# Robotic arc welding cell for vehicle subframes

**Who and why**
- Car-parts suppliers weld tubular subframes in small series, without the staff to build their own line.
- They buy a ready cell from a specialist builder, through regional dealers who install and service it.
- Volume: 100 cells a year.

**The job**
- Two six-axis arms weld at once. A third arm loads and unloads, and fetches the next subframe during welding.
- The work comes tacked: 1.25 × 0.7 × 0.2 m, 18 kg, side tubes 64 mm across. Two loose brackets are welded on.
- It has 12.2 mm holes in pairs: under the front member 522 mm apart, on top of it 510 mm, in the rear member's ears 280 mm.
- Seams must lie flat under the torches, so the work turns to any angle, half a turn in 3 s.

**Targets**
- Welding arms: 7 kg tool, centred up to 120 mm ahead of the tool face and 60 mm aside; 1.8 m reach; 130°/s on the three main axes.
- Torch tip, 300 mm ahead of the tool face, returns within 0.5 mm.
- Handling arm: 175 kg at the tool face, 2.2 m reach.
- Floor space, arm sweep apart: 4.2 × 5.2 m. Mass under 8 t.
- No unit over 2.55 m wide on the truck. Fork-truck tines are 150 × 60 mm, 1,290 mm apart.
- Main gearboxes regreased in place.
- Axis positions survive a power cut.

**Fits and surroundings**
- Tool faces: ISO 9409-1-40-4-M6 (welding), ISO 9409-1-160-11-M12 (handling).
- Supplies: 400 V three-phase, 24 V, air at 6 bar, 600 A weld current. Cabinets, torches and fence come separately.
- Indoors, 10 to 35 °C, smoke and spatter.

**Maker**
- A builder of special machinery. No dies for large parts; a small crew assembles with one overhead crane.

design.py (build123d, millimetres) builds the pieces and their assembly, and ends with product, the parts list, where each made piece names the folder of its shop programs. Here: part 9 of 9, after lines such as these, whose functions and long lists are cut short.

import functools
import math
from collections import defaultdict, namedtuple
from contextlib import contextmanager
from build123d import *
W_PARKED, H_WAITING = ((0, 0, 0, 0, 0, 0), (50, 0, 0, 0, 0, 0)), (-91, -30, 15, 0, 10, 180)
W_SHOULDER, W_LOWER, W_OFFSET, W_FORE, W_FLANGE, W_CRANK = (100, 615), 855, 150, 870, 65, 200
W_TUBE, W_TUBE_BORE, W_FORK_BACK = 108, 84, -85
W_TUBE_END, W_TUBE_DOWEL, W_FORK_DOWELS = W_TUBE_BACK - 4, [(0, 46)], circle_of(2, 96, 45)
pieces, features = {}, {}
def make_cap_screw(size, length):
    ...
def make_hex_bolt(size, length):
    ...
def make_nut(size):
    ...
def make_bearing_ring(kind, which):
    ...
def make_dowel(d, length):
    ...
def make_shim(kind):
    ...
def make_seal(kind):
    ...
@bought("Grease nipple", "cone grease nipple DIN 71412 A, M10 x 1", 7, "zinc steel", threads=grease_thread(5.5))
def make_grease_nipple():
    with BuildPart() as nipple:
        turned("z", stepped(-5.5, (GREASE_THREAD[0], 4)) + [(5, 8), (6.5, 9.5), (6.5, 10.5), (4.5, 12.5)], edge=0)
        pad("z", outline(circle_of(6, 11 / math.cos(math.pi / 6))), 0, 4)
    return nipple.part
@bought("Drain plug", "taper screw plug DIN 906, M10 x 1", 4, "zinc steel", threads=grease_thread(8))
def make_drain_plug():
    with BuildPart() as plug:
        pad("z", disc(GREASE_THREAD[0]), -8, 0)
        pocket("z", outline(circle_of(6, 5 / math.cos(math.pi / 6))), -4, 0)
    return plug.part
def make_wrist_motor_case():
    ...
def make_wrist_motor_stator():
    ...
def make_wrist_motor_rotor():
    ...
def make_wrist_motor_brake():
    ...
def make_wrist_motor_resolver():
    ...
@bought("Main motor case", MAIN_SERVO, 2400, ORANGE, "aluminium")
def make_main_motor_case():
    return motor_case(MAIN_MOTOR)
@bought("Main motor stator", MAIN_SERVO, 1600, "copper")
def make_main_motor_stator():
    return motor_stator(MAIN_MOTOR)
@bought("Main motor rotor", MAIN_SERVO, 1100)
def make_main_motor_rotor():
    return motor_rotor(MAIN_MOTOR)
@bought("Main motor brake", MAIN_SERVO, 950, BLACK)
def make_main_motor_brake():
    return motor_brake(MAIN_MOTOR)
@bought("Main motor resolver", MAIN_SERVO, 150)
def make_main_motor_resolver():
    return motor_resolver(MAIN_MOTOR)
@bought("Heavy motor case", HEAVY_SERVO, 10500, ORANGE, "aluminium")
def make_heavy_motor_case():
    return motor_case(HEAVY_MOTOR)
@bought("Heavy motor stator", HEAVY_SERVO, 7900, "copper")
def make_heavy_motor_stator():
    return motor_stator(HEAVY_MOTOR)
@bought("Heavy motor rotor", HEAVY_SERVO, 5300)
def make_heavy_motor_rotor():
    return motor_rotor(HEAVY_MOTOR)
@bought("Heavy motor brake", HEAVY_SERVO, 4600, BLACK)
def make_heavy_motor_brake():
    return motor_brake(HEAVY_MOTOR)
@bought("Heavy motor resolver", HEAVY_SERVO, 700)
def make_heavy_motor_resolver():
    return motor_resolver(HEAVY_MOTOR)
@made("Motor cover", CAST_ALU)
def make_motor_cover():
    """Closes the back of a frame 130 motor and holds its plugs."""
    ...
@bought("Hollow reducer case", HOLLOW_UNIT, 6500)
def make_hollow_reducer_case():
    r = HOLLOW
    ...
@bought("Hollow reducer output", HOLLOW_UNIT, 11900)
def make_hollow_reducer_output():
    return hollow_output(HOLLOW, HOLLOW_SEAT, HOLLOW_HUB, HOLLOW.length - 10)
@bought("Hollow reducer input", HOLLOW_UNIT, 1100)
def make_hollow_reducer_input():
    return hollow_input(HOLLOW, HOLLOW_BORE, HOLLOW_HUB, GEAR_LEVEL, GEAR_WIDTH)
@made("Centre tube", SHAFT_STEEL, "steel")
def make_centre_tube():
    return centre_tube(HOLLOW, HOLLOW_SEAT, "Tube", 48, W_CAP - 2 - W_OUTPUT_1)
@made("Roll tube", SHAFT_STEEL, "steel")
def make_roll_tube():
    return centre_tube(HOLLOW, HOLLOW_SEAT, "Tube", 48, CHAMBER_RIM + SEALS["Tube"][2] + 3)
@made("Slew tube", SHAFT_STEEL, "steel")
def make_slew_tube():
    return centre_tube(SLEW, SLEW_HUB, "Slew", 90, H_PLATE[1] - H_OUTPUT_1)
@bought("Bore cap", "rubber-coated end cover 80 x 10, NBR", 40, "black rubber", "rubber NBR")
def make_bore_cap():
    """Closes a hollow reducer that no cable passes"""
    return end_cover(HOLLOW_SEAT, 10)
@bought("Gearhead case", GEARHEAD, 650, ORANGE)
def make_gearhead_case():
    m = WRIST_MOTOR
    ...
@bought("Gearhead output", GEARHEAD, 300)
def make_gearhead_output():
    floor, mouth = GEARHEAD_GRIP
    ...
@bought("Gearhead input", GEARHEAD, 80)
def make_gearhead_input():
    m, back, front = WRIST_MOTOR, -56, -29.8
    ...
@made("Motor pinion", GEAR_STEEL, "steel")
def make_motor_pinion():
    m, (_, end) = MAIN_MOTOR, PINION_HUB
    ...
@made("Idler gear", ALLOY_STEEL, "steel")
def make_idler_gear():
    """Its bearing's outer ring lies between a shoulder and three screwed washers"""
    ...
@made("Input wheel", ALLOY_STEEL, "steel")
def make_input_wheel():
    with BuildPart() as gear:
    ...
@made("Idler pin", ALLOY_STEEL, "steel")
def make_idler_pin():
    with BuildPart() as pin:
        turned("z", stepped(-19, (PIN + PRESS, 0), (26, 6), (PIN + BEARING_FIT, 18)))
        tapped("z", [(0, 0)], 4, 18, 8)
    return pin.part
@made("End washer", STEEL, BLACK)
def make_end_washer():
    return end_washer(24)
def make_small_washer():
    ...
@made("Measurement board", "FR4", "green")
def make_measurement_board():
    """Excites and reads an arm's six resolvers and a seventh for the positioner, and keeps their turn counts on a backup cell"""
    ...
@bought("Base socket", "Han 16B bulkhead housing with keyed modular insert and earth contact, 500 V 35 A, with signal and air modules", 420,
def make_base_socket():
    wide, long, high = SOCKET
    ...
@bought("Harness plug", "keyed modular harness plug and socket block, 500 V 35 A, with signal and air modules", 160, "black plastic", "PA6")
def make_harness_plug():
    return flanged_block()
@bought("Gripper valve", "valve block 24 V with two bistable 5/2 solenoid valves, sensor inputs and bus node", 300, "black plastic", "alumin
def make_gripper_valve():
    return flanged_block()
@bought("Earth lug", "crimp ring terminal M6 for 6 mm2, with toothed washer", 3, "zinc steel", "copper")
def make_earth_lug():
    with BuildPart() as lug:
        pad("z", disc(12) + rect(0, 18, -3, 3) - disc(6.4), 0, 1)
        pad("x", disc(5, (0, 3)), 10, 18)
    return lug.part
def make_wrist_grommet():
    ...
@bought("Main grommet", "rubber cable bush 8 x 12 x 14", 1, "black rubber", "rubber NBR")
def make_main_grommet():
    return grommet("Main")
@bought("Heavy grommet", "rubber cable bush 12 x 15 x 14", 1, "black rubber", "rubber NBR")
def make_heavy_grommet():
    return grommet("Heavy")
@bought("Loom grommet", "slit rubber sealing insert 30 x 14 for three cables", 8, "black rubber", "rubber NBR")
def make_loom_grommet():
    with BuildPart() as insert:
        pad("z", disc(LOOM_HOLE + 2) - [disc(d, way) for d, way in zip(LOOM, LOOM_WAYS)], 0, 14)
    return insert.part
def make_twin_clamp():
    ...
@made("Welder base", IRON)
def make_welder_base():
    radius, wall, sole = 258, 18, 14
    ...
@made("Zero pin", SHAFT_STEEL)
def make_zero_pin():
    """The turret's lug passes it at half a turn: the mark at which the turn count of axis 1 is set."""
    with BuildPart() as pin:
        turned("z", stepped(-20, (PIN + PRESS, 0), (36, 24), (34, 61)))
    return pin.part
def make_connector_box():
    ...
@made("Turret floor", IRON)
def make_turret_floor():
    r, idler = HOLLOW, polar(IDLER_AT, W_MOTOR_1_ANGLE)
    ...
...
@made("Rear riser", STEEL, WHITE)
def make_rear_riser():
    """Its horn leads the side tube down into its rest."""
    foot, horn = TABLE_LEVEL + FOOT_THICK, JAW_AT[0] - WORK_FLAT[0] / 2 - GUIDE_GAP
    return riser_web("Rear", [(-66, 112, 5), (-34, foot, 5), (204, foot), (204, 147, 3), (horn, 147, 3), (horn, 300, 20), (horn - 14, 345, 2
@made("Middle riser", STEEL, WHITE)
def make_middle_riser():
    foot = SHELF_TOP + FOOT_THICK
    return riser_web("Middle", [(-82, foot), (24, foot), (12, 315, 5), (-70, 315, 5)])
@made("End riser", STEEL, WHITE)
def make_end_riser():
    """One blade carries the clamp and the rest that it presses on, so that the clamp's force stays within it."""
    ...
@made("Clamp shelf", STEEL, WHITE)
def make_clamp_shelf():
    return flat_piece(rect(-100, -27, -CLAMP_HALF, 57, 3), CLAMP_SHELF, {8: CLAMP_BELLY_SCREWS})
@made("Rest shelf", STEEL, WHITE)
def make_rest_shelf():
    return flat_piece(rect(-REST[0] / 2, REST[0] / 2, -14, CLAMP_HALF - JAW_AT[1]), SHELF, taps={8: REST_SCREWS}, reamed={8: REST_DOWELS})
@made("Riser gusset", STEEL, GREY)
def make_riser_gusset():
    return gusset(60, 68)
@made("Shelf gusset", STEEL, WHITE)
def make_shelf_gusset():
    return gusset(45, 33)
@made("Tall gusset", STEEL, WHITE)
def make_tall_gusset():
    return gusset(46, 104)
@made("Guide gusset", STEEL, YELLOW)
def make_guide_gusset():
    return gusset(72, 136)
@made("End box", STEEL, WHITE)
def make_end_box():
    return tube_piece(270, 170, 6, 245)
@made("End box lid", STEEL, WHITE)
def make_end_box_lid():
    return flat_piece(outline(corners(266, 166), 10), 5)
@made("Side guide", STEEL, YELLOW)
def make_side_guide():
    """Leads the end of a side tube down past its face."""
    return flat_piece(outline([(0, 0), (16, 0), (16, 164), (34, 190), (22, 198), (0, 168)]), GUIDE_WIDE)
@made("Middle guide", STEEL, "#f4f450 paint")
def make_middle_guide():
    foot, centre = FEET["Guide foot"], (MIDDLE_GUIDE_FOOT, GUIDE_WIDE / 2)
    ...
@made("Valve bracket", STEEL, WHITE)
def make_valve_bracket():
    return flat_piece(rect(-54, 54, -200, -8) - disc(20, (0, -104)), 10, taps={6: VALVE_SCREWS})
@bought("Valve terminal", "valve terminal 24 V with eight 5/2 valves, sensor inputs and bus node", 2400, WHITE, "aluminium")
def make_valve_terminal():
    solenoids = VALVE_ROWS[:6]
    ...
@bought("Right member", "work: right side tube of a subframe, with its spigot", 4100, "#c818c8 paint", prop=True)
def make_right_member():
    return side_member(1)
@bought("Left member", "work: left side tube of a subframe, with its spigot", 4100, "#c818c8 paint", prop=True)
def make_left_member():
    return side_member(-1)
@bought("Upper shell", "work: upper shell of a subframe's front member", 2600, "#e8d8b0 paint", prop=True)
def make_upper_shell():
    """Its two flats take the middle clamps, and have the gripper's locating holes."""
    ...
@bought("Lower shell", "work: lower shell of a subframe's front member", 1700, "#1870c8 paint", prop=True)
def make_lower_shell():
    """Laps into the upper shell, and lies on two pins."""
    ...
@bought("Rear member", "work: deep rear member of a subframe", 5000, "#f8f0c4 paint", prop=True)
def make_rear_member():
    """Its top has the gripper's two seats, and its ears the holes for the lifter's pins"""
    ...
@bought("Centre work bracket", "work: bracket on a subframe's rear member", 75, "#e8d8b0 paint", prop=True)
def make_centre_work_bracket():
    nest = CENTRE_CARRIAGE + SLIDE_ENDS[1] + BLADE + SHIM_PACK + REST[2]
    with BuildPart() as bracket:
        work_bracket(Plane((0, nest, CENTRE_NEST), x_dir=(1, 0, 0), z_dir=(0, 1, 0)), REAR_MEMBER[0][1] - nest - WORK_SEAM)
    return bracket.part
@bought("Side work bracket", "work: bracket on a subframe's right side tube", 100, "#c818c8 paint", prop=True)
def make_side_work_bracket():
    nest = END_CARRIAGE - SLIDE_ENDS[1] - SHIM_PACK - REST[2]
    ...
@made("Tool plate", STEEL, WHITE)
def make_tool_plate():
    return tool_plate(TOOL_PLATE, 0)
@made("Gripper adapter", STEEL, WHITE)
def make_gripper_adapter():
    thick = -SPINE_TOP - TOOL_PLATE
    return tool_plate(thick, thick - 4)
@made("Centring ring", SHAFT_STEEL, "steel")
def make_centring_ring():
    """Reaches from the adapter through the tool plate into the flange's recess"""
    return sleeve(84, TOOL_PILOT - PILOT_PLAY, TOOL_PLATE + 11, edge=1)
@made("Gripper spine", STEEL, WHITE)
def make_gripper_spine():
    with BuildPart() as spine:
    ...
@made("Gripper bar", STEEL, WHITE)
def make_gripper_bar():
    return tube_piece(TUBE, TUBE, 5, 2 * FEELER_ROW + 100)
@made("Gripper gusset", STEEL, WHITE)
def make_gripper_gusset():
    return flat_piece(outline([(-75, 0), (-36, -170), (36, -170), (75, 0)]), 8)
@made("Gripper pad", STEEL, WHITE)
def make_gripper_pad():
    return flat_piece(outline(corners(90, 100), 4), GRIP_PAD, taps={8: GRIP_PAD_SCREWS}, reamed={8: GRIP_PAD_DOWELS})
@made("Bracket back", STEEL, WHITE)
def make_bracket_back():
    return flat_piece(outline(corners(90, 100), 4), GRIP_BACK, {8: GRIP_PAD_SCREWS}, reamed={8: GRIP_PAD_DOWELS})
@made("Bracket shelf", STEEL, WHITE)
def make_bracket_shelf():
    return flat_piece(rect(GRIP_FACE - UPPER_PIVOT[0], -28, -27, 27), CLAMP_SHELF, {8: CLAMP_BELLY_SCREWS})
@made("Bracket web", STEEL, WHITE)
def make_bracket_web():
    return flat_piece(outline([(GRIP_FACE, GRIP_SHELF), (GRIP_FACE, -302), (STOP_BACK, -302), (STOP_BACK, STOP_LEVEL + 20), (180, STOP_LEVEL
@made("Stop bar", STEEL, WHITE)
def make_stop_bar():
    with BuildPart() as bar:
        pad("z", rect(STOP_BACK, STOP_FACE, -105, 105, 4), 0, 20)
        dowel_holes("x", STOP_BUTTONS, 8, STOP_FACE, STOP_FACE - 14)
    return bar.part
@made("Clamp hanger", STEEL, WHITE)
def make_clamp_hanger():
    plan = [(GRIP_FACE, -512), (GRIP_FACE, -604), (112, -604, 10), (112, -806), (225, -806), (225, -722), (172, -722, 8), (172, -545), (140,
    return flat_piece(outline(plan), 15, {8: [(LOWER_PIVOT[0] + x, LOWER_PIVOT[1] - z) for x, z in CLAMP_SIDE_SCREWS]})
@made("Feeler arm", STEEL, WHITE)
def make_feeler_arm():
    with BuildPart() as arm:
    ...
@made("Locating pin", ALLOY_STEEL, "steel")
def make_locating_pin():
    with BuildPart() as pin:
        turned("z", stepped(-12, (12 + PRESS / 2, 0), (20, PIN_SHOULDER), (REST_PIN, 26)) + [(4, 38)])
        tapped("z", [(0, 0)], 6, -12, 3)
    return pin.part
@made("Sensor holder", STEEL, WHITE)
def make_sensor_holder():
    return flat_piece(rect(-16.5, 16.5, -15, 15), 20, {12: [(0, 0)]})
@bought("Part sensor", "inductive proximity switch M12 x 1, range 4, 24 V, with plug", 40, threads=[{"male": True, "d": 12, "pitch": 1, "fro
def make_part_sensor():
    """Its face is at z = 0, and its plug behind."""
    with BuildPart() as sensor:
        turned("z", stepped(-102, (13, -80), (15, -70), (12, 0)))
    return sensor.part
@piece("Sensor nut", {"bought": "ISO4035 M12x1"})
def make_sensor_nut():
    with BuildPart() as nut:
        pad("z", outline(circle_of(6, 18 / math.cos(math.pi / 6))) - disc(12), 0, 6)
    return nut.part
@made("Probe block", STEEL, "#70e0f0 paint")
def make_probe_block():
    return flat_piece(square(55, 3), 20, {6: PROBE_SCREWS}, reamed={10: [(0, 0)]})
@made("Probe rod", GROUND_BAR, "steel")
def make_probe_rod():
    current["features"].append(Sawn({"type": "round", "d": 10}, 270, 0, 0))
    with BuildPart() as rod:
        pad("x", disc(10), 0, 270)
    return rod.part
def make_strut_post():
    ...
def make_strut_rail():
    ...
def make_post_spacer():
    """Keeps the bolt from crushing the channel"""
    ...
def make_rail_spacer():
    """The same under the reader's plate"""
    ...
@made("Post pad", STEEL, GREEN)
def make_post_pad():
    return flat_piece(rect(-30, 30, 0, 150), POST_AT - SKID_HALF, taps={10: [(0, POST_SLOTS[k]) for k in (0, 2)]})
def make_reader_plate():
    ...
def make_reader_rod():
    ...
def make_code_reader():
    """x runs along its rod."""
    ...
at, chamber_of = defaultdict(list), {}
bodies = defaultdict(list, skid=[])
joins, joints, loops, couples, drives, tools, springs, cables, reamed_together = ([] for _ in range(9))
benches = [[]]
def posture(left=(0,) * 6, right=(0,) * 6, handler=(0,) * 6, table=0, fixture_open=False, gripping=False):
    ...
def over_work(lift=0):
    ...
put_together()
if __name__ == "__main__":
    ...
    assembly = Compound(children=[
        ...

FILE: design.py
        *[place * make_wrist_motor_case() for place in at["Wrist motor case"]],  # Wrist motor case
        *[place * make_wrist_motor_stator() for place in at["Wrist motor stator"]],  # Wrist motor stator
        *[place * make_wrist_motor_brake() for place in at["Wrist motor brake"]],  # Wrist motor brake
        *[place * make_wrist_motor_resolver() for place in at["Wrist motor resolver"]],  # Wrist motor resolver
        *[place * make_wrist_motor_rotor() for place in at["Wrist motor rotor"]],  # Wrist motor rotor
        *[place * make_roll_motor_cover() for place in at["Roll motor cover"]],  # Roll motor cover
        *[place * make_wrist_grommet() for place in at["Wrist grommet"]],  # Wrist grommet
        *[place * make_cap_screw(3, 35) for place in at["Screw M3x35"]],  # Screw M3x35
        *[place * make_roll_pinion() for place in at["Roll pinion"]],  # Roll pinion
        *[place * make_dowel(4, 10) for place in at["Dowel 4x10"]],  # Dowel 4x10
        *[place * make_roll_wheel() for place in at["Roll wheel"]],  # Roll wheel
        *[place * make_bearing_ring("Shaft", "inner") for place in at["Shaft bearing inner"]],  # Shaft bearing inner
        *[place * make_bearing_ring("Shaft", "outer") for place in at["Shaft bearing outer"]],  # Shaft bearing outer
        *[place * make_roll_gear_cover() for place in at["Roll gear cover"]],  # Roll gear cover
        *[place * make_wrist_fork() for place in at["Wrist fork"]],  # Wrist fork
        *[place * make_bevel_pinion() for place in at["Bevel pinion"]],  # Bevel pinion
        *[place * make_shim("Pinion") for place in at["Pinion shim"]],  # Pinion shim
        *[place * make_bearing_ring("Pinion", "inner") for place in at["Pinion bearing inner"]],  # Pinion bearing inner
        *[place * make_bearing_ring("Pinion", "outer") for place in at["Pinion bearing outer"]],  # Pinion bearing outer
        *[place * make_pinion_gland() for place in at["Pinion gland"]],  # Pinion gland
        *[place * make_pinion_spacer() for place in at["Pinion spacer"]],  # Pinion spacer
        *[place * make_wrist_shaft() for place in at["Wrist shaft"]],  # Wrist shaft
        *[place * make_dowel(3, 16) for place in at["Dowel 3x16"]],  # Dowel 3x16
        *[place * make_motor_plate() for place in at["Motor plate"]],  # Motor plate
        *[place * make_cap_screw(5, 100) for place in at["Screw M5x100"]],  # Screw M5x100
        *[place * make_motor_box() for place in at["Motor box"]],  # Motor box
        *[place * make_seal("Tilt") for place in at["Tilt seal"]],  # Tilt seal
        *[place * make_tilt_housing() for place in at["Tilt housing"]],  # Tilt housing
        *[place * make_bearing_ring("Flange", "inner") for place in at["Flange bearing inner"]],  # Flange bearing inner
        *[place * make_bearing_ring("Flange", "outer") for place in at["Flange bearing outer"]],  # Flange bearing outer
        *[place * make_seal("Flange") for place in at["Flange seal"]],  # Flange seal
        *[place * make_welder_flange() for place in at["Welder flange"]],  # Welder flange
        *[place * make_flange_spacer() for place in at["Flange spacer"]],  # Flange spacer
        *[place * make_shim("Mitre") for place in at["Mitre shim"]],  # Mitre shim
        *[place * make_mitre_gear() for place in at["Mitre gear"]],  # Mitre gear
        *[place * make_small_washer() for place in at["Small washer"]],  # Small washer
        *[place * make_spindle_cap() for place in at["Spindle cap"]],  # Spindle cap
        *[place * make_drive_trunnion() for place in at["Drive trunnion"]],  # Drive trunnion
        *[place * make_shim("Tilt") for place in at["Tilt shim"]],  # Tilt shim
        *[place * make_shim("Roll") for place in at["Roll shim"]],  # Roll shim
        *[place * make_bearing_ring("Tilt", "inner") for place in at["Tilt bearing inner"]],  # Tilt bearing inner
        *[place * make_bearing_ring("Tilt", "outer") for place in at["Tilt bearing outer"]],  # Tilt bearing outer
        *[place * make_shim("Wheel") for place in at["Wheel shim"]],  # Wheel shim
        *[place * make_bevel_wheel() for place in at["Bevel wheel"]],  # Bevel wheel
        *[place * make_hollow_trunnion() for place in at["Hollow trunnion"]],  # Hollow trunnion
        *[place * make_bearing_ring("Cross", "inner") for place in at["Cross bearing inner"]],  # Cross bearing inner
        *[place * make_bearing_ring("Cross", "outer") for place in at["Cross bearing outer"]],  # Cross bearing outer
        *[place * make_cross_gland() for place in at["Cross gland"]],  # Cross gland
        *[place * make_cross_shaft() for place in at["Cross shaft"]],  # Cross shaft
        *[place * make_cross_spacer() for place in at["Cross spacer"]],  # Cross spacer
        *[place * make_wrist_cap() for place in at["Wrist cap"]],  # Wrist cap
        *[place * make_elbow_shaft() for place in at["Elbow shaft"]],  # Elbow shaft
        *[place * make_elbow_spacer() for place in at["Elbow spacer"]],  # Elbow spacer
        *[place * make_seal("Elbow") for place in at["Elbow seal"]],  # Elbow seal
        *[place * make_bearing_ring("Elbow", "inner") for place in at["Elbow bearing inner"]],  # Elbow bearing inner
        *[place * make_bearing_ring("Elbow", "outer") for place in at["Elbow bearing outer"]],  # Elbow bearing outer
        *[place * make_shim("Elbow") for place in at["Elbow shim"]],  # Elbow shim
        *[place * make_elbow_cap() for place in at["Elbow cap"]],  # Elbow cap
        *[place * make_parallel_rod() for place in at["Parallel rod"]],  # Parallel rod
        *[place * make_bearing_ring("Rod", "inner") for place in at["Rod bearing inner"]],  # Rod bearing inner
        *[place * make_bearing_ring("Rod", "outer") for place in at["Rod bearing outer"]],  # Rod bearing outer
        *[place * make_rod_spacer() for place in at["Rod spacer"]],  # Rod spacer
        *[place * make_pin_washer() for place in at["Pin washer"]],  # Pin washer
        *[place * make_nut(8) for place in at["Nut M8"]],  # Nut M8
        *[place * make_feeder_plate() for place in at["Feeder plate"]],  # Feeder plate
        *[place * make_wire_feeder() for place in at["Wire feeder"]],  # Wire feeder
        *[place * make_hose_holder() for place in at["Hose holder"]],  # Hose holder
        *[place * make_twin_clamp() for place in at["Twin clamp"]],  # Twin clamp
        *[place * make_connector_box() for place in at["Connector box"]],  # Connector box
        *[place * make_hex_bolt(16, 70) for place in at["Bolt M16x70"]],  # Bolt M16x70
        *[place * make_strut_post() for place in at["Strut post"]],  # Strut post
        *[place * make_cap_screw(10, 20) for place in at["Screw M10x20"]],  # Screw M10x20
        *[place * make_post_spacer() for place in at["Post spacer"]],  # Post spacer
        *[place * make_strut_rail() for place in at["Strut rail"]],  # Strut rail
        *[place * make_hex_bolt(10, 55) for place in at["Bolt M10x55"]],  # Bolt M10x55
        *[place * make_nut(10) for place in at["Nut M10"]],  # Nut M10
        *[place * make_rail_spacer() for place in at["Rail spacer"]],  # Rail spacer
        *[place * make_reader_plate() for place in at["Reader plate"]],  # Reader plate
        *[place * make_reader_rod() for place in at["Reader rod"]],  # Reader rod
        *[place * make_code_reader() for place in at["Code reader"]],  # Code reader
    ])
    product = {
        "name": "Robotic arc welding cell",
        "yearly": 100,

        "pieces": {name: pieces[name] for name in at},
        "bodies": dict(bodies),
        # glue is retaining compound. Screws are class 12.9 with thread locker; gear covers lie on flange sealant
        "joins": joins,
        "joints": joints,
        "loops": loops,
        "couples": couples,
        "springs": springs,
        "drives": drives,
        "tools": tools,
        # The controllers stand in cabinets of their own, and their cables end at the base sockets.
        # Rails: motor power 3 x 400 V from one servo drive an axis (rated and peak: 1.5 and 6 A frame 60, 6 and 18 A frame 130, 24 and 60 A frame 180;
        # a peak lasts 3 s at most, which the cores and the 35 A contacts bear), cut by the stop chain's contactors;
        # brakes 24 V 3 A, held shut without it; measurement board 24 V 0.4 A, with a lithium cell that keeps the turn counts; sensors and valves 24 V 2 A; air 6 bar.
        # First socket: power and brake cores to the turret's plug, and from there a hybrid cable to each motor (cores of 0.75, 1.5 and 4 mm2). Second socket: supply
        # and serial line of the measurement board, which excites and reads the six resolvers through the same plug. The positioner's motor has a socket of its own;
        # its resolver comes back through the cabinet to the seventh channel of the left arm's board.
        # Fuses, stop buttons and the weld sources (600 A) are in the cabinets. The weld current returns by the bare rests, the fixture, the tail shaft and the collector,
        # which rubber bushes keep off the frame. Each socket's earth contact has a lead to a screw of its own, and each hybrid cable an earth core.
        # The feeders (42 V 4 A) hang on the elbow plugs, the gripper's two valves and sensors on the handler's second socket, and the fixture's valves,
        # one to each pair of clamps and each pusher, on the rotary union. Torches, their hose packs and the fence are fitted on site.
        "cables": cables,
        "order": benches[0],
        "show": [
            {"move": posture((43, 8, 34, 0, -62, 90), (8, 8, 68, 0, -96, 90), (-25, -12, 10, 25, -15, 45)), "seconds": 1.2},
            {"move": posture((50, -8, 58, 15, -69, -90), (1, -8, 92, -15, -104, -90), H_WAITING), "seconds": 1.6, "steady": True},
            {"move": posture(*W_PARKED, H_WAITING), "seconds": 1},
            {"move": posture(*W_PARKED, H_WAITING, table=180), "seconds": 1.2},
            {"move": posture(*W_PARKED, over_work(500)), "seconds": 1.2},
            {"move": posture(*W_PARKED, over_work(500), fixture_open=True), "seconds": 1},
            {"move": posture(*W_PARKED, over_work(30), fixture_open=True), "seconds": 0.6},
            {"move": posture(*W_PARKED, over_work(), fixture_open=True), "seconds": 0.3},
            {"move": posture(*W_PARKED, over_work(), fixture_open=True, gripping=True), "seconds": 0.6},
            {"move": posture(*W_PARKED, over_work(), fixture_open=True), "seconds": 0.4},
            {"move": posture(*W_PARKED, over_work(30), fixture_open=True), "seconds": 0.2},
            {"move": posture(*W_PARKED, over_work(500), fixture_open=True), "seconds": 0.5},
            {"move": posture(*W_PARKED, H_WAITING), "seconds": 0.8},
        ],
        "tolerances": {
            "together": reamed_together,
            # The dowel holes at the forearm's ends are blind on both sides, so they are jig-bored
            "Welder forearm": {"features": [{"at": [x, y, z], "position": 0.02} for centres, z in ((W_FORK_DOWELS, W_FORE + W_FORK_BACK - 5), (W_TUBE_DOWEL, W_TUBE_END + 4)) for x, y in centres]},
            "Roll wheel": {"features": [{"at": [x, y, W_TUBE_END - 4], "position": 0.02} for x, y in W_TUBE_DOWEL]},
            "Wrist fork": {"features": [{"at": [W_FORK_BACK + 5, y, z], "position": 0.02} for y, z in W_FORK_DOWELS]},
        },
        # The skid is levelled on its feet, grouted, and anchored to the floor through the M20 hole beside each foot
        "stands": False,
        "mounted": [f"Levelling foot-{k + 1}" for k in range(len(at["Levelling foot"]))],
        "spec": {"grams": 6600000, "size": [3800, 4620, 2740]},
    }
